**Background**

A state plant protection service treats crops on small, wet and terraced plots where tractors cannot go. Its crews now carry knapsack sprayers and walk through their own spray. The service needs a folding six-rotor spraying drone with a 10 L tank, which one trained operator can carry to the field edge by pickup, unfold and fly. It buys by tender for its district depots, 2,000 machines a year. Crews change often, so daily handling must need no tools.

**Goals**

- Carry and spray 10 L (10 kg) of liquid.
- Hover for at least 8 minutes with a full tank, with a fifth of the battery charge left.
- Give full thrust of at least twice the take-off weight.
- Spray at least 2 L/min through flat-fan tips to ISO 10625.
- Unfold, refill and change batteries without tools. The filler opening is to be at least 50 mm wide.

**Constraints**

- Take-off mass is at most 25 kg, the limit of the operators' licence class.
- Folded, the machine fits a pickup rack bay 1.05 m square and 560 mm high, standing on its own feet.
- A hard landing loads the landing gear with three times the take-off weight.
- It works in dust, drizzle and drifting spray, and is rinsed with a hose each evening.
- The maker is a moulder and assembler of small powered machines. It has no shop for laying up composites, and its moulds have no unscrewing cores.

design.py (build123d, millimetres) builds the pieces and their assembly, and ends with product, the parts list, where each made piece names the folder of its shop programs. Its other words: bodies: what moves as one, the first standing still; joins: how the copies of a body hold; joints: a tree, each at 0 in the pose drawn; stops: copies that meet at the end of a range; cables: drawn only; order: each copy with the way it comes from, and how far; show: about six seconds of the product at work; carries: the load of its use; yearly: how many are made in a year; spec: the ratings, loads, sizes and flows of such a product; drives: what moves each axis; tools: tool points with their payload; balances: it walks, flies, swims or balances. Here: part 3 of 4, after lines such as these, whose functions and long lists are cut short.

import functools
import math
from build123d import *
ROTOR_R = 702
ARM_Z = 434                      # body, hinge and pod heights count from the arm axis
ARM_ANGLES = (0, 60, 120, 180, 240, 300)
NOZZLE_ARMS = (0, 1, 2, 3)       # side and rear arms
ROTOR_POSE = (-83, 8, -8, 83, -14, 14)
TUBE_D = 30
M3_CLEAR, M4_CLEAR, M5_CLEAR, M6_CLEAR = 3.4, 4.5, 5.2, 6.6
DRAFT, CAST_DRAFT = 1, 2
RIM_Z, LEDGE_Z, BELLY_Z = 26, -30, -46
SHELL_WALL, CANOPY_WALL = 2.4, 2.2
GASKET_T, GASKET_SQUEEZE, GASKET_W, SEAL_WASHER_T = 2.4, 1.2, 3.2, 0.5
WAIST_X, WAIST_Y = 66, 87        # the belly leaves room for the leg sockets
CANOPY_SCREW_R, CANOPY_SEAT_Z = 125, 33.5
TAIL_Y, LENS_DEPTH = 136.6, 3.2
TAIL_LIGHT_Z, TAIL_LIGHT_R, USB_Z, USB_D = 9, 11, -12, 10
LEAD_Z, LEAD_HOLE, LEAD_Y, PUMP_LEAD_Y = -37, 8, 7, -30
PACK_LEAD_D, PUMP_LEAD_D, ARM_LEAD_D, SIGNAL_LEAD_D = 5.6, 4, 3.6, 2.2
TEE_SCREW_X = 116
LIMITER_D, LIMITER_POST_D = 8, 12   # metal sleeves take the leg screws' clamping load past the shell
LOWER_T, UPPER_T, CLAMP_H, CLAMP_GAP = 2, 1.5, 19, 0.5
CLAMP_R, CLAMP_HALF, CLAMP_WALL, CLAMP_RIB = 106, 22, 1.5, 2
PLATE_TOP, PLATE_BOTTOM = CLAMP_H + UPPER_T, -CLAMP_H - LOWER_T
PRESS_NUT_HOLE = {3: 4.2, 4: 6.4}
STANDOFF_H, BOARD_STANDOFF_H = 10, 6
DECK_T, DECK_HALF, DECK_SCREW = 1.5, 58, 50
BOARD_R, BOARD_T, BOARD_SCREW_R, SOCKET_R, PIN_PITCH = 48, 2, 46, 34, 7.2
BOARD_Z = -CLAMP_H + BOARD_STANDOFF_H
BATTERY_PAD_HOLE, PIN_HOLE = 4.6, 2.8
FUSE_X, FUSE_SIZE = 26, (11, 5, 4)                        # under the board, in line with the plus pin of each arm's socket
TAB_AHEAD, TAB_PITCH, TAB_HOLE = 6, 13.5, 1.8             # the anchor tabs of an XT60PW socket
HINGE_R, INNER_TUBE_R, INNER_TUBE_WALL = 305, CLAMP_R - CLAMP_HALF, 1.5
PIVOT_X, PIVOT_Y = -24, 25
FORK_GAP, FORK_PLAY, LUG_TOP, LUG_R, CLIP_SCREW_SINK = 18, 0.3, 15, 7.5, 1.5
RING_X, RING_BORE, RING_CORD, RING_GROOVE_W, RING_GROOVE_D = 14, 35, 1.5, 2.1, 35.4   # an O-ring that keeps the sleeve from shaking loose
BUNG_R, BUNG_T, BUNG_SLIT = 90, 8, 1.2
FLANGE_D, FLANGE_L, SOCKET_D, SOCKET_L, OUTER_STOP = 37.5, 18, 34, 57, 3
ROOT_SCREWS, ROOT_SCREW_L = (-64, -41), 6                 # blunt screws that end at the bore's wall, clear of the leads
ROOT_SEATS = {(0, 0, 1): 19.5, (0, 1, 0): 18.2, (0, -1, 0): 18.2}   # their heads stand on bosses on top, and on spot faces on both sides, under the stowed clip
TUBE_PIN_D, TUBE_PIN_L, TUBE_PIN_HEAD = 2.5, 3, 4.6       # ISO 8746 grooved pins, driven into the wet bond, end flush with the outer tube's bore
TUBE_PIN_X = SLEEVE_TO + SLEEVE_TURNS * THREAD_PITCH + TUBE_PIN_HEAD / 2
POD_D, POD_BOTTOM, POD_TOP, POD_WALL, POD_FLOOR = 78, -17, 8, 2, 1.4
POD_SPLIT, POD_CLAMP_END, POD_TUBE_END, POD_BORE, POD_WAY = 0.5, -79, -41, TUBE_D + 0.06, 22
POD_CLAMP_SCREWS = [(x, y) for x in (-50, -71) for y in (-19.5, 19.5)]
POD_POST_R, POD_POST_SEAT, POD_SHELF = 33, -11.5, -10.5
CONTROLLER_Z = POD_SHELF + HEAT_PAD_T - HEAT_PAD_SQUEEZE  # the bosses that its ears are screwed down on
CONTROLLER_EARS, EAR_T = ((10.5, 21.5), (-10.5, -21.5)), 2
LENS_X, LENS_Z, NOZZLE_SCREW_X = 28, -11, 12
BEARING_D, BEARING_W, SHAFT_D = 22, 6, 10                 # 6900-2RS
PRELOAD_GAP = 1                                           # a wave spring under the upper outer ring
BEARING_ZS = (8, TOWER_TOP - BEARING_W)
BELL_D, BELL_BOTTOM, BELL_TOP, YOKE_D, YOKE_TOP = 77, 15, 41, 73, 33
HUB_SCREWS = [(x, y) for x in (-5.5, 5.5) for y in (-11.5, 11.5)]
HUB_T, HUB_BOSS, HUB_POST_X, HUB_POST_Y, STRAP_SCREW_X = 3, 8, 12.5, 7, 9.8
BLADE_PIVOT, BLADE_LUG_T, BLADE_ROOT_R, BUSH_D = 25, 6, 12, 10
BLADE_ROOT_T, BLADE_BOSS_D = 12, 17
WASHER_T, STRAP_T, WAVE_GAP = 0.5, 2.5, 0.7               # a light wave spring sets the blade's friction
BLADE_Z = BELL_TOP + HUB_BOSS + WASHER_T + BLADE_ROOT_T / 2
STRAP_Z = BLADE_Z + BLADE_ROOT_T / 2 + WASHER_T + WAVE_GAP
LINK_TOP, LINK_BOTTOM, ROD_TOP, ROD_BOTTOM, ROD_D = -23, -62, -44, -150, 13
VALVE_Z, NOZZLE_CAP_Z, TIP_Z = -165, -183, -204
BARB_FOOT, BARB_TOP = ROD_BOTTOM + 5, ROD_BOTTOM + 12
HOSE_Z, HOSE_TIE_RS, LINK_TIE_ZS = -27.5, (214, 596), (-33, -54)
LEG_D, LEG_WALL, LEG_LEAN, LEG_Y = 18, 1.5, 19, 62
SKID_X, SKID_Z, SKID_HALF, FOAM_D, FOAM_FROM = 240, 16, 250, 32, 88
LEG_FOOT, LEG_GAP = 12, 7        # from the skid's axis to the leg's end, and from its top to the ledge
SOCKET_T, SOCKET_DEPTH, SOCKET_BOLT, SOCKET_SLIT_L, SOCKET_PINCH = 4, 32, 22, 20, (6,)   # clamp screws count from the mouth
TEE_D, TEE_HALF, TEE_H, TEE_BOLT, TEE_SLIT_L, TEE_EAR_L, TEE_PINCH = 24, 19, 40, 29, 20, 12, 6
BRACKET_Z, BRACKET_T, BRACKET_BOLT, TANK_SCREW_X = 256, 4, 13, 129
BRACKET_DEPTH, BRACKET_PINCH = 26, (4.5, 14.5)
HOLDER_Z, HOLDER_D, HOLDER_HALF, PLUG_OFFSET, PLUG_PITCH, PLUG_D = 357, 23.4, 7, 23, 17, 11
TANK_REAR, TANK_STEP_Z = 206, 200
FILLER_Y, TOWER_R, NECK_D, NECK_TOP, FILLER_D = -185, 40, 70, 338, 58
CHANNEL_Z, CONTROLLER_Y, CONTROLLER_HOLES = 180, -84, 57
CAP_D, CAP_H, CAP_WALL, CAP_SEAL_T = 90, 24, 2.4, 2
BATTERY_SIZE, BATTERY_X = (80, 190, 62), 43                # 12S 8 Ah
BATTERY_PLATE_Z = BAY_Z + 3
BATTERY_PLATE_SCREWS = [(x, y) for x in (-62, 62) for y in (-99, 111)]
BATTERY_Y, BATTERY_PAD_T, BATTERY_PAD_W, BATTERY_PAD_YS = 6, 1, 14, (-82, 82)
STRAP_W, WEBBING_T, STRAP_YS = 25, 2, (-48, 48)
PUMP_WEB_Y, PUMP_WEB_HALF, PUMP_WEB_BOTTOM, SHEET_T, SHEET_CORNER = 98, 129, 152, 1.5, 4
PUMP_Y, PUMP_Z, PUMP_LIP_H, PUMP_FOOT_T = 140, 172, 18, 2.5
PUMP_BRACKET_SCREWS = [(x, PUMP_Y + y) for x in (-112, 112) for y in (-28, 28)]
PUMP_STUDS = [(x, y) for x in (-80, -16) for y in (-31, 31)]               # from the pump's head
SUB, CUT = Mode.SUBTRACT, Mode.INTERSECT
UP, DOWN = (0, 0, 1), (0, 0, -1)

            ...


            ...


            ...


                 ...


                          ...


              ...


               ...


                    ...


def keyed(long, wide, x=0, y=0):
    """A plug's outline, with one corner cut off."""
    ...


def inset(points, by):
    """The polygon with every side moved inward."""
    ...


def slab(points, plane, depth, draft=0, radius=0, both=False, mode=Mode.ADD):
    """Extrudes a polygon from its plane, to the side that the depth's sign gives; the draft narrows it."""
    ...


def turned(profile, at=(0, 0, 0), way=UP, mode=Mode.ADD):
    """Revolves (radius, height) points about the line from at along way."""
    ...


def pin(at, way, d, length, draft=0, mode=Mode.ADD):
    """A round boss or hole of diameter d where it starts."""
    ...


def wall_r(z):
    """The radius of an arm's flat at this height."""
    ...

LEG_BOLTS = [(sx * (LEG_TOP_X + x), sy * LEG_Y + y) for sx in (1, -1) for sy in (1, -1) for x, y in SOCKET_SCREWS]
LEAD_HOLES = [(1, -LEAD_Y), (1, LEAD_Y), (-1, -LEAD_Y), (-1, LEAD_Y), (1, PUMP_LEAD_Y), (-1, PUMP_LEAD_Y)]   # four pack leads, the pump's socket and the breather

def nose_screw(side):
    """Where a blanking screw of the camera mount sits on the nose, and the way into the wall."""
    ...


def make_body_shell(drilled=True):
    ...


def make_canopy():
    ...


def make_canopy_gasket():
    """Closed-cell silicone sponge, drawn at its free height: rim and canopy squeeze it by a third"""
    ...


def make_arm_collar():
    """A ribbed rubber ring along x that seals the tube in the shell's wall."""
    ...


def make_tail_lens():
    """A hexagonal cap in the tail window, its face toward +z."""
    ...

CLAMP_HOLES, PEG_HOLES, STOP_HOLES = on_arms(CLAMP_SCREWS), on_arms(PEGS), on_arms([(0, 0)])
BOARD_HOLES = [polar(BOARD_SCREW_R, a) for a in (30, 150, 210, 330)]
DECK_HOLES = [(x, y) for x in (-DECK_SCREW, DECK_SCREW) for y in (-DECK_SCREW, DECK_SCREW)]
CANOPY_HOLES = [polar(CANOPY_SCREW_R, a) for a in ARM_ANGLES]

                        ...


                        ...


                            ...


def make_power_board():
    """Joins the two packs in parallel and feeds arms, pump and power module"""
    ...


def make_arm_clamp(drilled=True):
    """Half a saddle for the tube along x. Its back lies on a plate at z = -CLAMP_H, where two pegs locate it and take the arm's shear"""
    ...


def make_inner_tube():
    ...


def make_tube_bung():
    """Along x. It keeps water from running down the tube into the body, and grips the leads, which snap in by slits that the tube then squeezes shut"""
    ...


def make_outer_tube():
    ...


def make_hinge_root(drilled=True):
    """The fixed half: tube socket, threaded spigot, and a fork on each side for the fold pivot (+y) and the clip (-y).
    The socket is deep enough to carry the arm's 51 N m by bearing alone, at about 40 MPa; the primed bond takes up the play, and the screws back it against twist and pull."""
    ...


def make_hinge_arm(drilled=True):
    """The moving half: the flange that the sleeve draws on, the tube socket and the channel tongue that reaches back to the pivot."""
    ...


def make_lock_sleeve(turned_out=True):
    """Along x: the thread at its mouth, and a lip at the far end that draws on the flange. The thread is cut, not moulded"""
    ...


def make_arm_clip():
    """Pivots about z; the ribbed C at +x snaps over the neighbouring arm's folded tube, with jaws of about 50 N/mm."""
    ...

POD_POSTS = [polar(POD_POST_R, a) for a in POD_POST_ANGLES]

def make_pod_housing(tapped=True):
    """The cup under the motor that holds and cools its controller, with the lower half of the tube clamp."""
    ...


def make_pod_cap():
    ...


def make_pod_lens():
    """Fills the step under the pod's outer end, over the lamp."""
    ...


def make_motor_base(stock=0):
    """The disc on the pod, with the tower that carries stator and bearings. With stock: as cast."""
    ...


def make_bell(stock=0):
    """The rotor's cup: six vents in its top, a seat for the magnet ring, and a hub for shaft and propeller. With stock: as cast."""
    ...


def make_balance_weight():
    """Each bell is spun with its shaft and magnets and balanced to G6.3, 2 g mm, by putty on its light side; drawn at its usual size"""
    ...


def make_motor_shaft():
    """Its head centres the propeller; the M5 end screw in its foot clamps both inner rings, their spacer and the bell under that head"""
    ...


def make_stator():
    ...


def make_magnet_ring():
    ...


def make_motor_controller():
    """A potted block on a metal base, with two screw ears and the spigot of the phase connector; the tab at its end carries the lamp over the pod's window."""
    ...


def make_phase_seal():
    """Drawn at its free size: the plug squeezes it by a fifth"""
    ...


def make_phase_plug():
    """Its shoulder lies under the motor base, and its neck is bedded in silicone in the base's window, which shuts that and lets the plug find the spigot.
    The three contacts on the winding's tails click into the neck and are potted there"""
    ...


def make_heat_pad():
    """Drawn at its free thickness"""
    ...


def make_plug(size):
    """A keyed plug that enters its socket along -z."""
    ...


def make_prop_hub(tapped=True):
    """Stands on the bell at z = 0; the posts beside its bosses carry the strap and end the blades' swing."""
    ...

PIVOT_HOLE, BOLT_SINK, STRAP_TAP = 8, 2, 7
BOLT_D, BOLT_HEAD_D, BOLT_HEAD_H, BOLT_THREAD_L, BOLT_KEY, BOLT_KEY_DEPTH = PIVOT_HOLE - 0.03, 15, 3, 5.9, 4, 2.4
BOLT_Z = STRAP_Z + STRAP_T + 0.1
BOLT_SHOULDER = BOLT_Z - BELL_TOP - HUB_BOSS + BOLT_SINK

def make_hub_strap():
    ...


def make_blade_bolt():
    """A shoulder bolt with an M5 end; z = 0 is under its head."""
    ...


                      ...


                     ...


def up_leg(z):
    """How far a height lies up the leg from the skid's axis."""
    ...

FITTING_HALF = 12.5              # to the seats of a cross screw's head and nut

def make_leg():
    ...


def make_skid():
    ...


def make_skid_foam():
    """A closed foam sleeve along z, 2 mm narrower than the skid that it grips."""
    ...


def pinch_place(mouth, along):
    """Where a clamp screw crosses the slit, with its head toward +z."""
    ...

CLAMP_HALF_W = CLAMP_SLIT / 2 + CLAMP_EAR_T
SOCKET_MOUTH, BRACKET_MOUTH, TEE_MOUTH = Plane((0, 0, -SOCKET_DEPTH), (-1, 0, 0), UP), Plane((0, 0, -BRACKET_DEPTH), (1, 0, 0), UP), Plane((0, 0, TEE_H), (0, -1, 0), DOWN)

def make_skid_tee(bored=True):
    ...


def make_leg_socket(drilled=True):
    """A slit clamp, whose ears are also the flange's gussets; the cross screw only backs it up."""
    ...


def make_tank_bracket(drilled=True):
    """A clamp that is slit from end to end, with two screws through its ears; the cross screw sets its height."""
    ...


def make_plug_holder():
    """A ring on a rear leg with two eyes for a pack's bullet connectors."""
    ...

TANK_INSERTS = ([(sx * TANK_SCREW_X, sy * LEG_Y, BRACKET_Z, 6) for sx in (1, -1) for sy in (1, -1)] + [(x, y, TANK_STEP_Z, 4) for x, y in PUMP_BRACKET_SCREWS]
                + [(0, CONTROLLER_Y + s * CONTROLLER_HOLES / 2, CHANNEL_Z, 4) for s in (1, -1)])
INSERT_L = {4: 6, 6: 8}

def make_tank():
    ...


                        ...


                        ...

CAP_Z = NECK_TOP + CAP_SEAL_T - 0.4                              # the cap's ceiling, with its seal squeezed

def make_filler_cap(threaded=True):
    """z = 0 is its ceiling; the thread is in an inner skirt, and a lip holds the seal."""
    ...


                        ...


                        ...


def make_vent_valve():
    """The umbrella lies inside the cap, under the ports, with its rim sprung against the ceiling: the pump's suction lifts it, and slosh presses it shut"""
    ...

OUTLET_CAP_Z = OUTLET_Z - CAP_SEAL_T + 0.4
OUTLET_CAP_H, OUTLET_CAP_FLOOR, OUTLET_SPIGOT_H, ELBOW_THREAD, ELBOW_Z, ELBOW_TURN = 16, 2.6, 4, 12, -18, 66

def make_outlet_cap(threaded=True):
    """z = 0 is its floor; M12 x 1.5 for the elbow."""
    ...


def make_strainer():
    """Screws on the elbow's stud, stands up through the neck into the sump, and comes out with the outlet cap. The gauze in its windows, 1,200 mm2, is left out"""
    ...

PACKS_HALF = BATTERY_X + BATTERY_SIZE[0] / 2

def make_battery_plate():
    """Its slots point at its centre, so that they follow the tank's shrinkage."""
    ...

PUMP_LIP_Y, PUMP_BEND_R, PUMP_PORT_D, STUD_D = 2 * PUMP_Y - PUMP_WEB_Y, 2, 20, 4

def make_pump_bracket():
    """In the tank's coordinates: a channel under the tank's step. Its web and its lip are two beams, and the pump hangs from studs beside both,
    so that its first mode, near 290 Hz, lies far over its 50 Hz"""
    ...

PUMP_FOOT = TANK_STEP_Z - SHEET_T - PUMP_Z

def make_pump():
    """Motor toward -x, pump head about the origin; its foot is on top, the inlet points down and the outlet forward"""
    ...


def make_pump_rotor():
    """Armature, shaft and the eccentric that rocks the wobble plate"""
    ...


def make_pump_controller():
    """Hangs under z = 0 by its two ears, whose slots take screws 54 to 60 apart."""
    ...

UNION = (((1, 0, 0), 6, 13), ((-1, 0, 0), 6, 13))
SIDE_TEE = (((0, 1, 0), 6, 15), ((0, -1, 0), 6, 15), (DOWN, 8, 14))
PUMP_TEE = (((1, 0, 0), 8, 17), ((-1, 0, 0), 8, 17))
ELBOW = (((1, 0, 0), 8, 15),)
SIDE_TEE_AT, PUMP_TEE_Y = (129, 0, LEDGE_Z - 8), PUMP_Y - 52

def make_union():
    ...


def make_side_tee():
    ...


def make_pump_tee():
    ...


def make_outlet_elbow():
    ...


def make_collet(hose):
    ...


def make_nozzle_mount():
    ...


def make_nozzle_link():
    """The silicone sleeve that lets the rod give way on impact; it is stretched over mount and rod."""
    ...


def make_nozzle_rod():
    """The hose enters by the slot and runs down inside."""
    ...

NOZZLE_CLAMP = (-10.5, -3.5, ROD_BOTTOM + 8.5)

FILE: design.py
def make_nozzle_body():
    """Clamp socket round a hose barb, anti-drip valve with its knob toward -x, and bayonet spigot."""
    with BuildPart() as part:
        top = ROD_BOTTOM + 12
        turned([(0, top), (7.8, top), (7.8, ROD_BOTTOM - 1), (9.5, ROD_BOTTOM - 1), (9.5, ROD_BOTTOM - 3), (7, ROD_BOTTOM - 3), (7, NOZZLE_CAP_Z + 4), (8.5, NOZZLE_CAP_Z + 2), (8.5, NOZZLE_CAP_Z - 8), (0, NOZZLE_CAP_Z - 8)])
        slab(rect(-13.5, -6, -3.5, 4), level(top), -7, radius=1)
        turned([(0, -5), (7.5, -5), (7.5, 9), (13.5, 10), (14.5, 12), (14.5, 21), (12, 23), (5, 33), (0, 34)], (0, 0, VALVE_Z), (-1, 0, 0))
        for a in (0, 90):
            slab([(-20, -14.5), (-25, -14.5), (-36, -4), (-36, 4), (-25, 14.5), (-20, 14.5)], Plane((0, 0, VALVE_Z), (1, 0, 0), (0, sin(a), cos(a))), 1, both=True)
        pin((0, 0, top), DOWN, ROD_D, 12, mode=SUB)
        turned([(0, ROD_BOTTOM), (4, ROD_BOTTOM), (4, BARB_FOOT), (2, BARB_FOOT), (2, BARB_TOP - 3), (2.4, BARB_TOP - 2.5), (1.8, BARB_TOP), (0, BARB_TOP)])
        pin((0, 0, top), DOWN, 2.6, 60, mode=SUB)
        slab(rect(-14, -6, -0.5, 0.5), level(top), -11, mode=SUB)
        pin(NOZZLE_CLAMP, (0, 1, 0), M3_CLEAR, 3.5, mode=SUB)
        pin(NOZZLE_CLAMP, (0, 1, 0), 3, 8, mode=SUB)
    return part.part


def make_hose_nut():
    """Screws the 6 x 4 hose on to the barb before the body goes on the rod, whose bore takes it"""
    with BuildPart() as part:
        turned([(4, ROD_BOTTOM), (5, ROD_BOTTOM), (5, BARB_TOP - 2), (4.2, BARB_TOP - 1), (3, BARB_TOP - 1), (3, BARB_FOOT + 1), (4, BARB_FOOT)])
    return part.part


def make_nozzle_cap():
    with BuildPart() as part:
        z = NOZZLE_CAP_Z
        turned([(8.5, z), (12.5, z), (12.5, z - 8), (9.8, z - 11), (9.5, z - 18), (5, z - 18), (5, z - 11), (8.5, z - 11)])
        for s in (1, -1):
            slab([(s * 9.2, z - 11), (s * 12, z - 4), (s * 15, z - 5), (s * 15, z - 15), (s * 9.2, z - 17)], Plane.YZ, 1.5, both=True)
    return part.part


def make_nozzle_tip():
    with BuildPart() as part:
        z = NOZZLE_CAP_Z - 8
        turned([(2, z), (8, z), (8, z - 3), (5, z - 3), (5, TIP_Z + 1), (4, TIP_Z), (0.5, TIP_Z), (0.5, TIP_Z + 2), (2, TIP_Z + 4)])
        slab([(-0.9, TIP_Z), (0.9, TIP_Z), (0, TIP_Z + 1.6)], Plane.YZ, 6, both=True, mode=SUB)
    return part.part


# ---- Bought electrics
def make_box(size, radius=2):
    with BuildPart() as part:
        slab(rect(-size[0] / 2, size[0] / 2, -size[1] / 2, size[1] / 2), Plane.XY, size[2], radius=radius)
        chamfer(part.edges().group_by(Axis.Z)[-1], 0.6)
    return part.part


def battery_section(grow=0):
    w, h = BATTERY_SIZE[0] / 2, BATTERY_SIZE[2]
    return inset(mirrored([(w - 2, 0), (w, 2), (w, h - 5), (w - 5, h)]), -grow)


def make_battery():
    with BuildPart() as part:
        slab(battery_section(), across(BATTERY_SIZE[1] / 2), BATTERY_SIZE[1])
    return part.part


def make_battery_strap():
    """A hook-and-loop strap round both packs and the plate"""
    h, under = BATTERY_SIZE[2], -BATTERY_PAD_T - SHEET_T
    inner = mirrored([(PACKS_HALF, under), (PACKS_HALF, h - 5), (PACKS_HALF - 5, h)])
    with BuildPart() as part:
        slab(inset(inner, -WEBBING_T), across(STRAP_W / 2), STRAP_W)
        slab(inner, across(STRAP_W / 2), STRAP_W, mode=SUB)
    return part.part


def make_battery_pad():
    with BuildPart() as part:
        slab(rect(2 - PACKS_HALF, PACKS_HALF - 2, -BATTERY_PAD_W / 2, BATTERY_PAD_W / 2), Plane.XY, -BATTERY_PAD_T)
    return part.part


def make_flight_controller():
    """With a row of keyed sockets in each end."""
    with BuildPart() as part:
        add(make_box(AVIONICS["Flight controller"][1]))
        for place in SIGNAL_PORTS:
            slab(keyed(*SIGNAL_PLUG[:2]), Plane(place), SIGNAL_PLUG[2], mode=SUB)
    return part.part


def make_bullet_plug():
    """A mated anti-spark bullet connector along z, with a socket for the lead in each end."""
    r = PLUG_D / 2
    with BuildPart() as part:
        turned([(0, -22), (3, -22), (3, -25), (r - 1, -25), (r, -21), (r, 5), (r + 1.2, 5), (r + 1.2, 11), (r, 12), (r, 30), (r - 1, 34), (3, 34), (3, 31), (0, 31)])
    return part.part


def make_xt60_socket():
    """Lies on the board at z = 0, its mouth toward +x."""
    with BuildPart() as part:
        slab([(-7.8, 0), (7.8, 0), (7.8, 8.2), (-5.3, 8.2), (-7.8, 5.7)], Plane.YZ.offset(-3), 16)
        slab([(-6.8, 1), (6.8, 1), (6.8, 7.2), (-4.9, 7.2), (-6.8, 5.3)], Plane.YZ.offset(6), 7, mode=SUB)
        for s in (1, -1):
            pin((0, s * PIN_PITCH / 2, 0), DOWN, PIN_HOLE - 0.3, BOARD_T + 1)
            slab(rect(TAB_AHEAD - 0.7, TAB_AHEAD + 0.7, s * TAB_PITCH / 2 - 0.2, s * TAB_PITCH / 2 + 0.2), Plane.XY, -BOARD_T - 1)
    return part.part


def make_xt60_plug():
    with BuildPart() as part:
        slab([(-6.8, 1), (6.8, 1), (6.8, 7.2), (-4.9, 7.2), (-6.8, 5.3)], Plane.YZ.offset(6), 7)
        slab([(-7.8, 0.2), (7.8, 0.2), (7.8, 8.2), (-5.3, 8.2), (-7.8, 5.7)], Plane.YZ.offset(13), 11)
    return part.part


def make_grommet(bore):
    with BuildPart() as part:
        neck = LEAD_HOLE / 2 + 0.2
        turned([(bore / 2, -3.4), (neck + 0.5, -3.4), (neck + 0.5, -2.6), (neck, -2.6), (neck, 0), (neck + 1.4, 0), (neck + 1.1, 1.5), (bore / 2, 1.5)])
    return part.part


def make_breather():
    """A snap-in vent with its membrane under a cap; the wall's face is z = 0"""
    neck = LEAD_HOLE / 2 + 0.2
    with BuildPart() as part:
        turned([(2, -3.4), (neck + 0.5, -3.4), (neck + 0.5, -2.6), (neck, -2.6), (neck, 0), (6, 0), (6, 3), (5, 4), (0, 4), (0, 2.6), (2, 2.6)])
        pin((0, -7, 1.6), (0, 1, 0), 1.6, 14, mode=SUB)
    return part.part


def make_pump_socket():
    """A sealed M8 panel socket; the wall's face is z = 0"""
    with BuildPart() as part:
        turned([(0, -10), (LEAD_HOLE / 2, -10), (LEAD_HOLE / 2, 0), (5.5, 0), (5.5, 2), (4, 2), (4, 8), (0, 8)])
    return part.part


def make_pump_plug():
    with BuildPart() as part:
        turned([(4, 2), (5, 2), (5, 11), (4.2, 12), (4.2, 22), (2.8, PUMP_PLUG_L), (0, PUMP_PLUG_L), (0, 8), (4, 8)])
    return part.part


def make_usb_port():
    """A sealed panel socket with its rubber cap; the wall's face is z = 0."""
    with BuildPart() as part:
        turned([(0, -12), (USB_D / 2, -12), (USB_D / 2, 0), (7, 0), (7, 1.2), (5.5, 1.4), (5.5, 3), (0, 3)])
    return part.part


# ---- Standard parts
def make_o_ring(bore, cord):
    with BuildPart() as part:
        Torus((bore + cord) / 2, cord / 2)
    return part.part


def make_cable_tie(bore, hose_at=0):
    """Round a tube along z, and round a 6 mm hose that lies so far from it toward -y."""
    r, wide, thick = bore / 2, 2.5, 0.9
    with BuildPart() as part:
        with BuildSketch():
            for grow, mode in ((thick, Mode.ADD), (0, SUB)):
                with BuildSketch(mode=mode):
                    Circle(r + grow)
                    if hose_at:
                        lean = math.degrees(math.asin((r - 3) / hose_at))
                        (x0, y0), (x1, y1) = polar(r + grow, -lean), polar(3 + grow, -lean)
                        Polygon((-x0, y0), (-x1, y1 - hose_at), (x1, y1 - hose_at), (x0, y0), align=None)
                        with Locations((0, -hose_at)):
                            Circle(3 + grow)
        extrude(amount=wide / 2, both=True)
    return part.part


def make_screw(standard, d, length):
    head, high, key = {"ISO4762": (1.5 * d + 1, d, {3: 2.5, 4: 3, 5: 4, 6: 5}.get(d)), "ISO7380": (1.9 * d, 0.55 * d, {3: 2, 4: 2.5, 5: 3}.get(d)), "TAPPING": (5.5, 2.4, 1.8)}[standard]
    r = head / 2
    crown = {"ISO4762": [(r, 0.9 * high), (0.9 * r, high)], "ISO7380": [(r, 0.15 * high), (0.9 * r, 0.4 * high), (0.42 * r, high)], "TAPPING": [(r, 1.4), (1.8, high)]}[standard]
    tip = [(0.3, -length), (d / 2, -length + 2.3)] if standard == "TAPPING" else [(0.38 * d, -length), (d / 2, -length + 0.12 * d)]
    with BuildPart() as part:
        turned([(0, -length), *tip, (d / 2, 0), (r, 0), *crown, (0, high)])
        with BuildSketch(level(high)):
            RegularPolygon(key / 2, 6, major_radius=False)
        extrude(amount=-0.55 * high, mode=SUB)
    return part.part


def make_countersunk_screw(d, length):
    with BuildPart() as part:
        turned([(0, -length), (0.38 * d, -length), (d / 2, -length + 0.12 * d), (d / 2, -0.62 * d), (1.12 * d, 0), (0, 0)])
        with BuildSketch():
            RegularPolygon(d / 3, 6, major_radius=False)
        extrude(amount=-0.44 * d, mode=SUB)
    return part.part


def make_tube_pin():
    """Drawn over the ridges that its grooves raise."""
    r, head = TUBE_PIN_D / 2 + 0.04, TUBE_PIN_HEAD / 2
    with BuildPart() as part:
        with BuildSketch(Plane.XZ):
            with BuildLine():
                Polyline((0, 1.6), (0, -TUBE_PIN_L), (r - 0.3, -TUBE_PIN_L), (r, 0.3 - TUBE_PIN_L), (r, 0), (head, 0))
                RadiusArc((head, 0), (0, 1.6), -2.5)
            make_face()
        revolve(axis=Axis.Z)
    return part.part


def make_stud(d, length):
    """A self-clinching stud; its head, flush in the sheet at z = 0, is left out"""
    with BuildPart() as part:
        turned([(0, 0), (d / 2, 0), (d / 2, length - 0.12 * d), (0.38 * d, length), (0, length)])
    return part.part


def make_locknut(d):
    flats, hexagon, high = {3: (5.5, 2.4, 4), 4: (7, 3.2, 5), 5: (8, 4.7, 6.2)}[d]
    with BuildPart() as part:
        with BuildSketch():
            RegularPolygon(flats / 2, 6, major_radius=False)
        extrude(amount=hexagon)
        turned([(0, hexagon), (0.47 * flats, hexagon), (0.4 * flats, high), (0, high)])
        pin((0, 0, 0), UP, d, high, mode=SUB)
    return part.part


def make_ring(bore, outside, z0, z1):
    with BuildPart() as part:
        turned(rect(bore / 2, outside / 2, z0, z1))
    return part.part


def make_bearing_ring(outer):
    """A ring of a 6900 deep-groove bearing; the row of balls is a ridge on the outer ring"""
    r, middle = 6.9, BEARING_W / 2
    back = BEARING_D / 2 if outer else SHAFT_D / 2
    with BuildPart() as part:
        turned([(back, 0), (r, 0), (r, middle - 0.8), (r - 0.4, middle - 0.8), (r - 0.4, middle + 0.8), (r, middle + 0.8), (r, BEARING_W), (back, BEARING_W)])
    return part.part


def make_press_nut(d, high):
    """A broaching nut or standoff: its knurled shank lies under z = 0."""
    shank, body = PRESS_NUT_HOLE[d] / 2 + 0.045, PRESS_NUT_HOLE[d] / 2 + (0.7 if d == 3 else 1.1)
    with BuildPart() as part:
        turned([(d / 2, -1.5), (shank, -1.5), (shank, 0), (body, 0), (body, high), (d / 2, high)])
    return part.part


# ---- Places
def aim(at, way):
    """Puts a piece's origin at a point, with its +z along way."""
    return Plane(at, z_dir=way).location


def point(place, x=0, y=0, z=0):
    return [round(v, 3) for v in (place * Pos(x, y, z)).position]


def heading(place, x, y, z):
    return [round(v, 5) for v in (place * Pos(x, y, z)).position - place.position]


WORLD, BODY, FLIP = Location(), Pos(0, 0, ARM_Z), Rot(180, 0, 0)
SIX = range(6)
ARMS = [BODY * Rot(0, 0, a) for a in ARM_ANGLES]
HINGES = [arm * Pos(HINGE_R, 0, 0) for arm in ARMS]
PODS = [arm * Pos(ROTOR_R, 0, 0) for arm in ARMS]
ROTORS = [Pos(pod.position) * Rot(0, 0, a) for pod, a in zip(PODS, ROTOR_POSE)]
PIVOTS = [[rotor * Rot(0, 0, a) * Pos(BLADE_PIVOT, 0, 0) for a in (0, 180)] for rotor in ROTORS]
NOZZLES = [PODS[k] for k in NOZZLE_ARMS]
UNIONS = [pod * Pos(-29, 0, -50) * Rot(0, 45, 0) for pod in NOZZLES]
SIDES = [WORLD, Rot(0, 0, 180)]
SKIDS = [side * Pos(SKID_X, 0, SKID_Z) * Rot(0, -LEG_LEAN, 0) for side in SIDES]
LEGS = [skid * Pos(0, y, 0) for skid in SKIDS for y in (-LEG_Y, LEG_Y)]
SOCKETS = [leg * Pos(0, 0, up_leg(ARM_Z + LEDGE_Z)) for leg in LEGS]
BRACKETS = [leg * Pos(0, 0, up_leg(BRACKET_Z)) for leg in LEGS]
REAR_LEGS = (1, 2)
HOLDERS = [LEGS[k] * Pos(0, 0, up_leg(HOLDER_Z)) for k in REAR_LEGS]
BULLETS = [[aim(point(holder, -PLUG_OFFSET, 0, s * PLUG_PITCH / 2), (0, 1, 0)) for holder in HOLDERS] for s in (1, -1)]
CROSS_BOLTS = ([place * Pos(0, 0, -depth) * Rot(-90, 0, 0) for places, depth in ((SOCKETS, SOCKET_BOLT), (BRACKETS, BRACKET_BOLT), (HOLDERS, 0)) for place in places]
               + [leg * Pos(0, 0, z) * Rot(0, 90, 0) for z in (0, TEE_BOLT) for leg in LEGS])
# Clamp screws of sockets, tank brackets and tees, each with the half width over its ears
PINCH_BOLTS = ([(place * pinch_place(mouth, along), CLAMP_HALF_W + along * tan(DRAFT) + 0.04) for places, mouth, alongs in ((SOCKETS, SOCKET_MOUTH, SOCKET_PINCH), (BRACKETS, BRACKET_MOUTH, BRACKET_PINCH))
                for place in places for along in alongs] + [(leg * pinch_place(TEE_MOUTH, TEE_PINCH), CLAMP_HALF_W) for leg in LEGS])
SIDE_TEES = [side * BODY * Pos(*SIDE_TEE_AT) for side in SIDES]
PUMP = Pos(0, PUMP_Y, PUMP_Z)
PUMP_TEE_AT = Pos(0, PUMP_TEE_Y, PUMP_Z)
ELBOW_AT = Pos(0, 0, OUTLET_CAP_Z + ELBOW_Z) * Rot(0, 0, ELBOW_TURN)
FITTINGS = {"Union": (UNIONS, UNION), "Side tee": (SIDE_TEES, SIDE_TEE), "Pump tee": ([PUMP_TEE_AT], PUMP_TEE), "Outlet elbow": ([ELBOW_AT], ELBOW)}
COLLETS = {name: {hose: [place * aim(Vector(way) * length, way) for place in places for way, d, length in legs if d == hose] for hose in (6, 8)} for name, (places, legs) in FITTINGS.items()}
FILLER = Pos(0, FILLER_Y, CAP_Z)
BAY = Pos(0, BATTERY_Y, BATTERY_PLATE_Z + SHEET_T + BATTERY_PAD_T)
PACKS = [BAY * Pos(s * BATTERY_X, 0, 0) for s in (1, -1)]
DECK_Z = PLATE_TOP + STANDOFF_H
DECK = BODY * Pos(0, 0, DECK_Z + DECK_T)
AVIONICS = {"Flight controller": ((0, 0), (44, 62, 16)), "Power module": ((40, -5), (22, 44, 12)), "Radio receiver": ((-40, 0), (20, 44, 10))}
SATELLITE_AT, SATELLITE_SIZE = (0, -116, PLATE_TOP), (34, 22, 10)   # in the nose, where the twisted leads' level field is 0.3 microtesla in hover and 1.1 at full throttle
SIGNAL_PLUG, SIGNAL_Y, SIGNAL_Z = (5, 3.6, 7), 28, 6
FRONT_PORTS, REAR_PORTS = (18, 12, -12, -18, -6, 6, 0), (-16, -6, 0, 6, 16)   # arms 1 to 6 and the pump; radio, lamp, satellite receiver, USB and supply
SIGNAL_PORTS = [Plane((x, s * SIGNAL_Y, SIGNAL_Z), (1, 0, 0), (0, s, 0)).location for s, row in ((-1, FRONT_PORTS), (1, REAR_PORTS)) for x in row]
TAIL = BODY * Pos(0, TAIL_Y - 0.05, TAIL_LIGHT_Z) * Rot(-90, 0, 0)
USB = BODY * aim((0, TAIL_Y - 0.48, USB_Z), (0, 1, 0))
PORTS = [BODY * aim((side * (WAIST_X - 0.2), y, LEAD_Z), (side, 0, 0)) for side, y in LEAD_HOLES]
PUMP_PORT, PUMP_PLUG_L = PORTS[4] * Pos(0, 0, 0.2), 26
LAMP_SIZE = (24, 18, 5)
NOSE_SCREWS = [BODY * aim(at, -way) for at, way in map(nose_screw, (1, -1))]
CONTROLLER = Pos(0, CONTROLLER_Y, CHANNEL_Z)
FOLD_PLACES = [hinge * Pos(PIVOT_X, -PIVOT_Y, 0) for hinge in HINGES]
CLIP_PLACES = [hinge * Pos(PIVOT_X, PIVOT_Y, 0) * Rot(0, 0, 180) for hinge in HINGES]

if __name__ == "__main__":
    part = functools.cache(lambda make, *sizes: make(*sizes))
    cap_screw = lambda d, length: part(make_screw, "ISO4762", d, length)
    button_screw = lambda d, length: part(make_screw, "ISO7380", d, length)
    tapping_screw = lambda length: part(make_screw, "TAPPING", 2.9, length)
    avionics = lambda name: DECK * Pos(*AVIONICS[name][0]) * make_box(AVIONICS[name][1])
    assembly = Compound(children=[
        BODY * make_body_shell(),  # Body shell-1
        BODY * make_canopy(),  # Canopy-1
        BODY * make_canopy_gasket(),  # Canopy gasket-1
        *[BODY * Pos(x, y, CANOPY_SEAT_Z + SEAL_WASHER_T) * button_screw(3, 8) for x, y in CANOPY_HOLES],  # Canopy screw
        *[place * part(make_ring, 3.2, 7, 0, SEAL_WASHER_T) for place in [BODY * Pos(x, y, CANOPY_SEAT_Z) for x, y in CANOPY_HOLES] + NOSE_SCREWS],  # Sealing washer
        TAIL * make_tail_lens(),  # Tail lens-1
        TAIL * Pos(0, 0, -LENS_DEPTH) * FLIP * make_box(LAMP_SIZE),  # Status lamp-1
        USB * make_usb_port(),  # USB port-1
        USB * make_ring(USB_D, 14, -SHELL_WALL - 2.2, -SHELL_WALL - 0.2),  # USB nut-1
        *[place * Pos(0, 0, SEAL_WASHER_T) * button_screw(3, 8) for place in NOSE_SCREWS],  # Nose screw
        *[place * Pos(0, 0, -SHELL_WALL - 0.02) * FLIP * part(make_locknut, 3) for place in NOSE_SCREWS],  # Nose nut
        *[place * part(make_grommet, PACK_LEAD_D) for place in PORTS[:4]],  # Grommet
        PUMP_PORT * make_pump_socket(),  # Pump socket-1
        PUMP_PORT * make_ring(LEAD_HOLE, 11, -SHELL_WALL - 2, -SHELL_WALL),  # Pump socket nut-1
        PUMP_PORT * make_pump_plug(),  # Pump plug-1
        PORTS[5] * make_breather(),  # Breather-1
        *[BODY * Pos(x, y, 0) * part(make_ring, 4.3, LIMITER_D, LEDGE_Z, PLATE_BOTTOM) for x, y in LEG_BOLTS],  # Socket sleeve
        *[arm * Pos(wall_r(0), 0, 0) * part(make_arm_collar) for arm in ARMS],  # Arm collar
        BODY * Pos(0, 0, PLATE_BOTTOM) * make_lower_plate(),  # Lower plate-1
        BODY * Pos(0, 0, CLAMP_H) * make_upper_plate(),  # Upper plate-1
        *[arm * Pos(CLAMP_R, 0, 0) * turn * part(make_arm_clamp) for turn in (WORLD, FLIP) for arm in ARMS],  # Arm clamp
        *[BODY * Pos(x, y, PLATE_TOP) * button_screw(3, 8) for x, y in STOP_HOLES],  # Stop screw
        *[BODY * Pos(x, y, PLATE_TOP) * cap_screw(3, 45) for x, y in CLAMP_HOLES],  # Clamp screw
        *[BODY * Pos(x, y, PLATE_BOTTOM) * FLIP * part(make_press_nut, 3, 2) for x, y in CLAMP_HOLES],  # Clamp nut
        *[BODY * Pos(x, y, -CLAMP_H) * part(make_press_nut, 4, 2.5) for x, y in LEG_BOLTS],  # Socket nut
        *[BODY * Pos(x, y, -CLAMP_H) * part(make_press_nut, 3, BOARD_STANDOFF_H) for x, y in BOARD_HOLES],  # Board standoff
        *[BODY * Pos(x, y, PLATE_TOP) * part(make_press_nut, 3, STANDOFF_H) for x, y in DECK_HOLES + CANOPY_HOLES],  # Top standoff
        BODY * Pos(0, 0, BOARD_Z) * make_power_board(),  # Power board-1
        *[BODY * Pos(x, y, BOARD_Z + BOARD_T) * button_screw(3, 8) for x, y in BOARD_HOLES],  # Board screw
        *[arm * Pos(SOCKET_R, 0, BOARD_Z + BOARD_T) * part(make_xt60_socket) for arm in ARMS],  # Arm socket
        *[arm * Pos(FUSE_X, PIN_PITCH / 2, BOARD_Z) * FLIP * part(make_box, FUSE_SIZE) for arm in ARMS],  # Arm fuse
        *[arm * Pos(SOCKET_R, 0, BOARD_Z + BOARD_T) * part(make_xt60_plug) for arm in ARMS],  # Arm plug
        BODY * Pos(0, 0, DECK_Z) * make_controller_deck(),  # Controller deck-1
        *[DECK * Pos(x, y, 0) * button_screw(3, 8) for x, y in DECK_HOLES],  # Deck screw
        DECK * make_flight_controller(),  # Flight controller-1
        *[DECK * place * part(make_plug, SIGNAL_PLUG) for place in SIGNAL_PORTS],  # Signal plug
        avionics("Power module"),  # Power module-1
        avionics("Radio receiver"),  # Radio receiver-1
        BODY * Pos(*SATELLITE_AT) * make_box(SATELLITE_SIZE),  # Satellite receiver-1

        *[arm * Pos(INNER_TUBE_R, 0, 0) * part(make_inner_tube) for arm in ARMS],  # Inner tube
        *[arm * Pos(BUNG_R, 0, 0) * part(make_tube_bung) for arm in ARMS],  # Tube bung
        *[hinge * FLIP * part(make_hinge_root) for hinge in HINGES],  # Hinge root
        *[hinge * aim((x, 0, 0), way) * Pos(0, 0, seat) * button_screw(3, ROOT_SCREW_L) for hinge in HINGES for way, seat in ROOT_SEATS.items() for x in ROOT_SCREWS],  # Root screw
        *[hinge * FLIP * part(make_hinge_arm) for hinge in HINGES],  # Hinge arm
        *[hinge * Pos(RING_X, 0, 0) * Rot(0, 90, 0) * part(make_o_ring, RING_BORE, RING_CORD) for hinge in HINGES],  # Sleeve ring
        *[place * Pos(0, 0, LUG_TOP + 1) * button_screw(5, 40) for place in FOLD_PLACES],  # Pivot screw
        *[place * Pos(0, 0, z) * part(make_ring, 5.3, 10, 0, 1) for place in FOLD_PLACES for z in (LUG_TOP, -LUG_TOP - 1)],  # Pivot washer
        *[place * Pos(0, 0, -LUG_TOP - 1) * FLIP * part(make_locknut, 5) for place in FOLD_PLACES],  # Pivot nut
        *[hinge * FLIP * part(make_lock_sleeve) for hinge in HINGES],  # Lock sleeve
        *[place * FLIP * part(make_arm_clip) for place in CLIP_PLACES],  # Arm clip
        *[place * Pos(0, 0, LUG_TOP - CLIP_SCREW_SINK) * button_screw(4, 35) for place in CLIP_PLACES],  # Clip screw
        *[place * Pos(0, 0, -LUG_TOP) * FLIP * part(make_locknut, 4) for place in CLIP_PLACES],  # Clip nut
        *[hinge * Pos(OUTER_STOP, 0, 0) * part(make_outer_tube) for hinge in HINGES],  # Outer tube
        *[hinge * aim((TUBE_PIN_X, s * SOCKET_D / 2, 0), (0, s, 0)) * part(make_tube_pin) for hinge in HINGES for s in (1, -1)],  # Tube pin

        *[pod * part(make_pod_housing) for pod in PODS],  # Pod housing
        *[pod * part(make_pod_cap) for pod in PODS],  # Pod cap
        *[pod * Pos(x, y, POD_SPLIT + 9) * cap_screw(3, 16) for pod in PODS for x, y in POD_CLAMP_SCREWS],  # Pod clamp screw
        *[pod * part(make_pod_lens) for pod in PODS],  # Pod lens
        *[pod * part(make_heat_pad) for pod in PODS],  # Heat pad
        *[pod * part(make_motor_controller) for pod in PODS],  # Motor controller
        *[pod * Pos(x, y, CONTROLLER_Z + EAR_T) * button_screw(3, 8) for pod in PODS for x, y in CONTROLLER_EARS],  # Ear screw
        *[pod * part(make_phase_seal) for pod in PODS],  # Phase seal
        *[pod * part(make_phase_plug) for pod in PODS],  # Phase plug
        *[pod * part(make_motor_base) for pod in PODS],  # Motor base
        *[pod * Pos(x, y, POD_POST_SEAT) * FLIP * cap_screw(3, 25) for pod in PODS for x, y in POD_POSTS],  # Motor screw
        *[pod * part(make_stator) for pod in PODS],  # Stator
        *[pod * Pos(0, 0, z) * part(make_bearing_ring, True) for pod in PODS for z in BEARING_ZS],  # Bearing outer ring
        *[pod * Pos(0, 0, z) * part(make_bearing_ring, False) for pod in PODS for z in BEARING_ZS],  # Bearing inner ring
        *[rotor * part(make_ring, SHAFT_D + 0.1, 13, BEARING_ZS[0] + BEARING_W, BEARING_ZS[1]) for rotor in ROTORS],  # Bearing spacer
        *[pod * Pos(0, 0, BEARING_ZS[1]) * part(make_ring, 18.5, 21.7, -PRELOAD_GAP, 0) for pod in PODS],  # Bearing spring
        *[rotor * part(make_motor_shaft) for rotor in ROTORS],  # Motor shaft
        *[rotor * part(make_bell) for rotor in ROTORS],  # Bell
        *[rotor * part(make_magnet_ring) for rotor in ROTORS],  # Magnet ring
        *[rotor * part(make_balance_weight) for rotor in ROTORS],  # Balance weight
        *[rotor * Pos(0, 0, BEARING_ZS[0]) * part(make_ring, 5.3, 13, -1.2, 0) for rotor in ROTORS],  # Shaft washer
        *[rotor * Pos(0, 0, BEARING_ZS[0] - 1.2) * FLIP * button_screw(5, 10) for rotor in ROTORS],  # Shaft screw
        *[rotor * Pos(0, 0, BELL_TOP) * part(make_prop_hub) for rotor in ROTORS],  # Propeller hub
        *[rotor * Pos(x, y, BELL_TOP + HUB_T) * cap_screw(3, 8) for rotor in ROTORS for x, y in HUB_SCREWS],  # Hub screw
        *[pivot * Pos(0, 0, BLADE_Z) * part(make_blade_ccw) for pair in PIVOTS[0::2] for pivot in pair],  # Blade CCW
        *[pivot * Pos(0, 0, BLADE_Z) * part(make_blade_cw) for pair in PIVOTS[1::2] for pivot in pair],  # Blade CW
        *[pivot * Pos(0, 0, BLADE_Z) * part(make_ring, PIVOT_HOLE + 0.03, BUSH_D, -BLADE_ROOT_T / 2, BLADE_ROOT_T / 2) for pair in PIVOTS for pivot in pair],  # Blade bush
        *[pivot * Pos(0, 0, z) * part(make_ring, 8.2, 16, 0, WASHER_T) for z in (BELL_TOP + HUB_BOSS, BLADE_Z + BLADE_ROOT_T / 2) for pair in PIVOTS for pivot in pair],  # Blade washer
        *[rotor * Pos(0, 0, STRAP_Z) * part(make_hub_strap) for rotor in ROTORS],  # Hub strap
        *[rotor * Pos(s * STRAP_SCREW_X, 0, STRAP_Z + STRAP_T - 0.04) * part(make_countersunk_screw, 3, 8) for rotor in ROTORS for s in (1, -1)],  # Strap screw
        *[pivot * Pos(0, 0, STRAP_Z) * part(make_ring, 8.4, 16, -WAVE_GAP, 0) for pair in PIVOTS for pivot in pair],  # Wave washer
        *[pivot * Pos(0, 0, BOLT_Z) * part(make_blade_bolt) for pair in PIVOTS for pivot in pair],  # Blade bolt

        *[pod * part(make_nozzle_mount) for pod in NOZZLES],  # Nozzle mount
        *[pod * Pos(s * NOZZLE_SCREW_X, 0, POD_BOTTOM - 3) * FLIP * cap_screw(3, 8) for pod in NOZZLES for s in (1, -1)],  # Nozzle screw
        *[pod * Pos(s * NOZZLE_SCREW_X, 0, POD_BOTTOM) * FLIP * button_screw(3, 6) for pod in PODS[4:] for s in (1, -1)],  # Blanking screw

        *[pod * part(make_nozzle_link) for pod in NOZZLES],  # Nozzle link
        *[pod * part(make_nozzle_rod) for pod in NOZZLES],  # Nozzle rod
        *[pod * Pos(0, 0, LINK_TIE_ZS[0]) * part(make_cable_tie, 16.6) for pod in NOZZLES],  # Mount tie
        *[pod * Pos(0, 0, LINK_TIE_ZS[1]) * part(make_cable_tie, 15.9) for pod in NOZZLES],  # Rod tie
        *[ARMS[k] * Pos(r, 0, 0) * Rot(0, 90, 0) * Rot(0, 0, 90) * part(make_cable_tie, TUBE_D, -HOSE_Z) for k in NOZZLE_ARMS for r in HOSE_TIE_RS],  # Hose tie
        *[pod * part(make_nozzle_body) for pod in NOZZLES],  # Nozzle body
        *[pod * part(make_hose_nut) for pod in NOZZLES],  # Hose nut
        *[pod * aim(NOZZLE_CLAMP, (0, -1, 0)) * button_screw(3, 8) for pod in NOZZLES],  # Nozzle clamp screw
        *[pod * part(make_nozzle_tip) for pod in NOZZLES],  # Nozzle tip
        *[pod * part(make_nozzle_cap) for pod in NOZZLES],  # Nozzle cap
        *[place * part(make_union) for place in UNIONS],  # Union
        *[place * part(make_collet, 6) for place in COLLETS["Union"][6]],  # Union collet

        *[place * part(make_leg_socket) for place in SOCKETS],  # Leg socket
        *[BODY * Pos(x, y, LEDGE_Z - SOCKET_T) * FLIP * cap_screw(4, 20) for x, y in LEG_BOLTS],  # Socket screw
        *[leg * Pos(0, 0, LEG_FOOT) * part(make_leg) for leg in LEGS],  # Leg
        *[leg * part(make_skid_tee) for leg in LEGS],  # Skid tee
        *[skid * part(make_skid) for skid in SKIDS],  # Skid
        *[skid * aim((0, s * FOAM_FROM, 0), (0, s, 0)) * part(make_skid_foam) for skid in SKIDS for s in (-1, 1)],  # Skid foam
        *[place * part(make_tank_bracket) for place in BRACKETS],  # Tank bracket
        *[place * part(make_plug_holder) for place in HOLDERS],  # Plug holder
        *[place * Pos(0, 0, FITTING_HALF + 0.04 * (k < 8)) * button_screw(3, 30) for k, place in enumerate(CROSS_BOLTS)],  # Cross screw
        *[place * FLIP * Pos(0, 0, FITTING_HALF + 0.04 * (k < 8)) * part(make_locknut, 3) for k, place in enumerate(CROSS_BOLTS)],  # Cross nut
        *[place * Pos(0, 0, half) * button_screw(3, 20) for place, half in PINCH_BOLTS],  # Leg clamp screw
        *[place * FLIP * Pos(0, 0, half) * part(make_locknut, 3) for place, half in PINCH_BOLTS],  # Leg clamp nut
        *[place * part(make_bullet_plug) for place in BULLETS[0]],  # Plus connector
        *[place * part(make_bullet_plug) for place in BULLETS[1]],  # Minus connector
        *[place * part(make_ring, PLUG_D, PLUG_D + 2.4, -10, -5) for place in BULLETS[0]],  # Plus connector nut
        *[place * part(make_ring, PLUG_D, PLUG_D + 2.4, -10, -5) for place in BULLETS[1]],  # Minus connector nut

        WORLD * make_tank(),  # Tank-1
        Pos(0, FILLER_Y, 0) * make_filler_neck(),  # Filler neck-1
        WORLD * make_outlet_neck(),  # Outlet neck-1
        *[Pos(x, y, z) * FLIP * part(make_ring, 6, 7, -INSERT_L[6], 0) for x, y, z, d in TANK_INSERTS if d == 6],  # Bracket insert
        *[place * part(make_ring, 4, 5, -INSERT_L[4], 0) for place in [Pos(x, y, z) * FLIP for x, y, z, d in TANK_INSERTS if d == 4] + [Pos(x, y, BATTERY_PLATE_Z) for x, y in BATTERY_PLATE_SCREWS]],  # Tank insert
        *[Pos(x, y, z - BRACKET_T) * FLIP * cap_screw(6, 12) for x, y, z, d in TANK_INSERTS if d == 6],  # Tank screw
        FILLER * make_filler_cap(),  # Filler cap-1
        FILLER * Pos(0, 0, -CAP_SEAL_T) * make_filler_seal(),  # Filler seal-1
        FILLER * make_vent_valve(),  # Vent valve-1
        Pos(0, 0, OUTLET_CAP_Z) * make_outlet_cap(),  # Outlet cap-1
        Pos(0, 0, OUTLET_CAP_Z) * make_outlet_seal(),  # Outlet seal-1
        ELBOW_AT * make_outlet_elbow(),  # Outlet elbow-1
        COLLETS["Outlet elbow"][8][0] * make_collet(8),  # Elbow collet-1
        Pos(0, 0, OUTLET_CAP_Z + OUTLET_SPIGOT_H) * make_strainer(),  # Strainer-1
        Pos(0, BATTERY_Y, BATTERY_PLATE_Z) * make_battery_plate(),  # Battery plate-1
        *[BAY * Pos(0, y, 0) * part(make_battery_pad) for y in BATTERY_PAD_YS],  # Battery pad
        *[Pos(x, y, BATTERY_PLATE_Z + SHEET_T) * button_screw(4, 8) for x, y in BATTERY_PLATE_SCREWS],  # Battery plate screw
        *[place * part(make_battery) for place in PACKS],  # Battery
        *[BAY * Pos(0, y, 0) * part(make_battery_strap) for y in STRAP_YS],  # Battery strap
        WORLD * make_pump_bracket(),  # Pump bracket-1
        *[Pos(x, y, TANK_STEP_Z - SHEET_T) * FLIP * button_screw(4, 8) for x, y in PUMP_BRACKET_SCREWS],  # Pump bracket screw
        PUMP * make_pump(),  # Pump-1
        PUMP * make_pump_rotor(),  # Pump rotor-1
        *[PUMP * Pos(x, y, PUMP_FOOT + SHEET_T) * FLIP * part(make_stud, STUD_D, 10) for x, y in PUMP_STUDS],  # Pump stud
        *[PUMP * Pos(x, y, PUMP_FOOT - PUMP_FOOT_T) * FLIP * part(make_locknut, STUD_D) for x, y in PUMP_STUDS],  # Pump nut
        CONTROLLER * make_pump_controller(),  # Pump controller-1
        *[CONTROLLER * Pos(0, s * CONTROLLER_HOLES / 2, -2) * FLIP * button_screw(4, 8) for s in (1, -1)],  # Controller screw
        PUMP_TEE_AT * make_pump_tee(),  # Pump tee-1
        *[place * part(make_collet, 8) for place in COLLETS["Pump tee"][8]],  # Pump tee collet
        *[place * part(make_side_tee) for place in SIDE_TEES],  # Side tee
        *[place * part(make_collet, 6) for place in COLLETS["Side tee"][6]],  # Side tee collet
        *[place * part(make_collet, 8) for place in COLLETS["Side tee"][8]],  # Side tee inlet collet
        *[side * BODY * Pos(TEE_SCREW_X, 0, LEDGE_Z - 3.5) * FLIP * tapping_screw(9.5) for side in SIDES],  # Tee screw
    ])


# ---- Pieces
def made(name, material, finish, **more):
    return {name: {"folder": name.lower().replace(" ", "_"), "material": material, "finish": finish, **more}}


def bought(name, what, finish=None, grams=None, **more):
    return {name: {"bought": what, **({"finish": finish} if finish else {}), **({"grams": grams} if grams else {}), **more}}


def thread(male, d, pitch, start, end):
    return {"male": male, "d": d, "pitch": pitch, "from": list(start), "to": list(end)}


def press_nut(name, what, d, high, grams):
    return bought(name, what, "stainless steel", grams, material="stainless steel 304", threads=[thread(False, d, {3: 0.5, 4: 0.7}[d], (0, 0, high), (0, 0, -1.5))])


BLUE, BLACK, COATED, CARBON, COLLET = "#0f4fc0 plastic", "#1c1c1e plastic", "#18181a paint", "#232325 plastic", "#3a2cb4 plastic"
ANODISED, NATURAL = "#1b1b1d anodised", "#e6e6e6 plastic"
NYLON, DIE_CAST, LAMINATE, ALLOY = "PA6-GF30", "aluminium A380", "phenolic laminate", "aluminium 6061-T6"
MOTOR_KIT = "frameless outrunner motor 6215, 24 slots, 28 magnets, 180 rpm/V, 50 V 60 A"
PUMP_UNIT = "DC motor 12 V 45 W with diaphragm pump head, 5 L/min, 4.8 bar, and pressure switch"
NOZZLE_UNIT = "pressure nozzle with barb and nut for 6 x 4 hose, anti-drip valve, filter, bayonet cap and 110-015 fan tip"
USB_UNIT, ELBOW_UNIT = "sealed USB panel socket with rubber cap and nut", "push-in elbow 8 mm, M12 x 1.5 with sealing ring"
PLUS_UNIT, MINUS_UNIT = (f"AS150 {kind} bullet connector pair with screw-on housings and ring nut, 150 A, 200 A for 10 s" for kind in ("red anti-spark", "black"))
PUMP_PORT_UNIT = "sealed M8 panel socket with nut, three poles, keyed, 60 V 4 A"
STANDARD = {
    "ISO7380 M3x6": ["Blanking screw", "Root screw"], "ISO10642 M3x8": ["Strap screw"],
    "ISO7380 M3x8": ["Stop screw", "Ear screw", "Canopy screw", "Nose screw", "Board screw", "Deck screw", "Nozzle clamp screw"], "ISO7380 M3x20": ["Leg clamp screw"], "ISO7380 M3x30": ["Cross screw"],
    "ISO7380 M4x8": ["Battery plate screw", "Pump bracket screw", "Controller screw"], "ISO7380 M4x35": ["Clip screw"], "ISO7380 M5x10": ["Shaft screw"], "ISO7380 M5x40": ["Pivot screw"],
    "ISO4762 M3x8": ["Hub screw", "Nozzle screw"], "ISO4762 M3x16": ["Pod clamp screw"], "ISO4762 M3x25": ["Motor screw"], "ISO4762 M3x45": ["Clamp screw"],
    "ISO4762 M4x20": ["Socket screw"], "ISO4762 M6x12": ["Tank screw"], "TAPPING 2.9x9.5": ["Tee screw"],
    "ISO10511 M3": ["Nose nut", "Cross nut", "Leg clamp nut"], "ISO10511 M4": ["Clip nut", "Pump nut"], "STUD M4x10": ["Pump stud"], "ISO7040 M5": ["Pivot nut"],
    "ISO7089 M5": ["Pivot washer"], "ORING 35x1.5": ["Sleeve ring"],
    "INSERT M4x6": ["Tank insert"], "INSERT M6x8": ["Bracket insert"], "BEARING 6900": ["Bearing outer ring", "Bearing inner ring"]}
BLACKENED = ("Nose screw", "Cross screw", "Cross nut", "Leg clamp screw", "Leg clamp nut", "Root screw", "Pod clamp screw", "Socket screw", "Nozzle screw", "Nozzle clamp screw", "Blanking screw", "Tee screw",
             "Clip screw", "Clip nut", "Pivot screw", "Pivot washer", "Pivot nut")
PIECES = {
    **made("Body shell", "ASA", BLUE), **made("Canopy", "ASA", BLUE), **made("Canopy gasket", "foam", "#262628 foam"), **made("Tail lens", "PC", "clear"),
    **made("Arm collar", "rubber EPDM", "black rubber"), **made("Arm clamp", DIE_CAST, "aluminium"), **made("Power board", "FR4", "green"),
    **made("Lower plate", ALLOY, ANODISED), **made("Upper plate", ALLOY, ANODISED), **made("Battery plate", "aluminium 5052-H32", ANODISED),
    **made("Controller deck", LAMINATE, CARBON),
    **made("Inner tube", ALLOY, ANODISED), **made("Tube bung", "rubber EPDM", "black rubber"),
    **made("Hinge root", NYLON, BLACK), **made("Hinge arm", NYLON, BLACK), **made("Lock sleeve", NYLON, BLACK), **made("Arm clip", "PA6", BLACK),
    **made("Pod housing", DIE_CAST, COATED), **made("Pod cap", DIE_CAST, COATED), **made("Pod lens", "PC", "white plastic"), **made("Motor base", DIE_CAST, COATED), **made("Bell", DIE_CAST, COATED),
    **made("Motor shaft", "stainless steel 420", "stainless steel"),
    **made("Propeller hub", DIE_CAST, COATED, threads=[thread(False, 5, 0.8, (x, 0, HUB_BOSS - BOLT_SINK), (x, 0, 0)) for x in (-BLADE_PIVOT, BLADE_PIVOT)]),
    **made("Hub strap", "aluminium 5052-H32", ANODISED),
    **made("Blade bolt", "stainless steel 304", "stainless steel", threads=[thread(True, 5, 0.8, (0, 0, -BOLT_SHOULDER - 0.8), (0, 0, -BOLT_SHOULDER - BOLT_THREAD_L))]),
    **made("Blade CCW", NYLON, BLACK), **made("Blade CW", NYLON, BLACK),
    **made("Nozzle mount", NYLON, BLACK), **made("Nozzle link", "silicone", "black rubber"), **made("Nozzle rod", ALLOY, ANODISED),
    **made("Leg socket", DIE_CAST, COATED), **made("Leg", ALLOY, ANODISED), **made("Skid", ALLOY, ANODISED),
    **made("Skid tee", NYLON, BLACK), **made("Skid foam", "foam", "#262628 foam"), **made("Tank bracket", NYLON, BLACK), **made("Plug holder", NYLON, BLACK),
    **made("Tank", "HDPE", NATURAL),
    **made("Filler neck", "HDPE", NATURAL), **made("Outlet neck", "HDPE", NATURAL), **made("Filler cap", "PP", BLACK),
    **made("Outlet cap", "PP", "#c8c8c8 plastic", threads=[thread(False, ELBOW_THREAD, 1.5, (0, 0, -OUTLET_CAP_FLOOR), (0, 0, OUTLET_SPIGOT_H))]),
    **made("Filler seal", "rubber EPDM", "black rubber"), **made("Outlet seal", "rubber EPDM", "black rubber"), **made("Pump bracket", "aluminium 5052-H32", "#38383a paint"),
    **{name: {"bought": standard + " A2" * standard.startswith(("ISO4762", "ISO7380", "ISO10642", "TAPPING")), **({"finish": "blackened steel"} if name in BLACKENED else {})}
       for standard, names in STANDARD.items() for name in names},
    **press_nut("Clamp nut", "knurled broaching nut M3", 3, 2, 0.4), **press_nut("Socket nut", "knurled broaching nut M4", 4, 2.5, 1.1),
    **press_nut("Board standoff", "knurled broaching standoff M3 x 6", 3, BOARD_STANDOFF_H, 0.9), **press_nut("Top standoff", "knurled broaching standoff M3 x 10", 3, STANDOFF_H, 1.4),
    **bought("Outer tube", "roll-wrapped carbon fibre tube 30 x 28, cut to length and jig-drilled", CARBON, 50, material="carbon fibre"),
    **bought("Tube pin", "round-head grooved pin ISO 8746 2.5 x 3, knurled drive stud", "blackened steel", 0.2, material="stainless steel 304"),
    **bought("Sealing washer", "NYLON M3", BLACK), **bought("Bearing spacer", "ground spacer sleeve 10.1 x 13 x 13", "stainless steel", 5, material="stainless steel 304"),
    **{name: piece for tie in ("Mount tie", "Rod tie", "Hose tie") for name, piece in bought(tie, "nylon cable tie 2.5 wide", BLACK, 0.3, material="PA6").items()},   # heads left out
    **bought("Socket sleeve", "aluminium spacer 4.3 x 8 x 9", "aluminium", 0.9, material=ALLOY),
    **bought("Blade washer", "PTFE thrust washer 8.2 x 16 x 0.5", "white plastic", 0.2, material="PTFE"), **bought("Blade bush", "plain bronze bush 8 x 10 x 12", "bronze", 3, material="phosphor bronze"),
    **bought("Wave washer", "wave spring washer 8.4 x 16 x 0.25, 1.9 mm free, 50 N at 0.7 mm", "steel", 0.3, material="stainless spring steel 301"),
    **bought("Bearing spring", "bearing preload wave spring 18.5 x 21.7, 2 mm free, 40 N at 1 mm", "steel", 0.3, material="stainless spring steel 301"),
    **bought("Heat pad", "self-adhesive soft thermal gap pad 49 x 34 x 1.5, 3 W/mK", "#8890a0 rubber", 6, material="silicone"),
    **bought("Phase plug", "sealed three-pole plug with 3.5 mm crimp contacts, 60 A, IP67", BLACK, 5), **bought("Phase seal", "radial seal of the three-pole plug", "#b01820 rubber", 0.1, material="silicone"),
    **bought("Balance weight", "two-part epoxy resin balancing putty", "#3060c0 plastic", 0.2, material="resin"), **bought("Signal plug", "keyed latching signal plug", "white plastic", 0.2),
    **bought("Breather", "snap-in membrane vent for an 8 mm hole, IP67", "black rubber", 0.5, material="rubber"),
    **bought("Pump socket", PUMP_PORT_UNIT, "steel", 4), **bought("Pump socket nut", PUMP_PORT_UNIT, "steel", 1), **bought("Pump plug", "sealed M8 cable plug, three poles, keyed, 60 V 4 A", BLACK, 4),
    **bought("Battery pad", "self-adhesive anti-slip rubber strip 14 x 1", "black rubber", 2.7, material="rubber EPDM"),
    **bought("Shaft washer", "washer 5.3 x 13 x 1.2", "stainless steel", 1, material="stainless steel 304"),
    **bought("Stator", MOTOR_KIT, "copper", 205), **bought("Magnet ring", MOTOR_KIT, "steel", 108),
    **bought("Motor controller", "potted field-oriented speed controller 12S 80 A on a metal base, with sealed motor socket, current telemetry and position lamp", BLACK, 55),
    **bought("Flight controller", "flight controller 5 V 3 W with gyros, accelerometers, barometer and a second compass", "#50545a paint", 90),
    **bought("Power module", "power module 11 to 60 V in, 5 V 3 A out", "#50545a paint", 40), **bought("Radio receiver", "radio and telemetry receiver 2.4 GHz, 5 V", BLACK, 20),
    **bought("Satellite receiver", "satellite receiver with compass, 5 V", BLACK, 35), **bought("Status lamp", "status LED module 5 V 0.5 W", "white plastic", 8),
    **bought("USB port", USB_UNIT, "black rubber", 5), **bought("USB nut", USB_UNIT, BLACK, 1),
    **bought("Grommet", "slit rubber grommet 5.6 x 8", "black rubber", 0.3, material="rubber"),
    **bought("Arm fuse", "surface-mount power fuse 60 A 75 V", "white plastic", 1),
    **bought("Arm socket", "XT60PW right-angle board socket, 60 A", "yellow plastic", 4), **bought("Arm plug", "XT60 cable plug, 60 A", "yellow plastic", 4),
    **bought("Plus connector", PLUS_UNIT, "#b01820 plastic", 17), **bought("Plus connector nut", PLUS_UNIT, "#b01820 plastic", 1),
    **bought("Minus connector", MINUS_UNIT, BLACK, 17), **bought("Minus connector nut", MINUS_UNIT, BLACK, 1),
    **bought("Battery", "lithium polymer pack 12S 44.4 V 8 Ah 25C with protection board and thermistor", "#303032 plastic", 1990),
    **bought("Battery strap", "hook-and-loop webbing strap 25 x 600", "#303032 fabric", 15, material="fabric"),
    **bought("Pump", PUMP_UNIT, BLACK, 330), **bought("Pump rotor", PUMP_UNIT, "steel", 110),
    **bought("Pump controller", "potted pump speed controller with slotted ears, 15 to 60 V in, 12 V 6 A out", BLACK, 72), **bought("Vent valve", "umbrella vent valve 15 mm, opens inward at 5 mbar", "black rubber", 0.5, material="silicone"),
    **bought("Nozzle body", NOZZLE_UNIT, BLACK, 24, threads=[thread(False, 3, 0.5, (NOZZLE_CLAMP[0], 0.5, NOZZLE_CLAMP[2]), (NOZZLE_CLAMP[0], 4, NOZZLE_CLAMP[2]))]),
    **bought("Hose nut", NOZZLE_UNIT, BLACK, 0.5), **bought("Nozzle cap", NOZZLE_UNIT, "#62c814 plastic", 6), **bought("Nozzle tip", NOZZLE_UNIT, "#3c9a14 plastic", 2),
    **bought("Union", "push-in union 6 mm", BLACK, 4), **bought("Union collet", "push-in union 6 mm", COLLET, 0.3),
    **bought("Side tee", "push-in tee 6-8-6 mm with ear", BLACK, 8), **bought("Side tee collet", "push-in tee 6-8-6 mm with ear", COLLET, 0.3), **bought("Side tee inlet collet", "push-in tee 6-8-6 mm with ear", COLLET, 0.4),
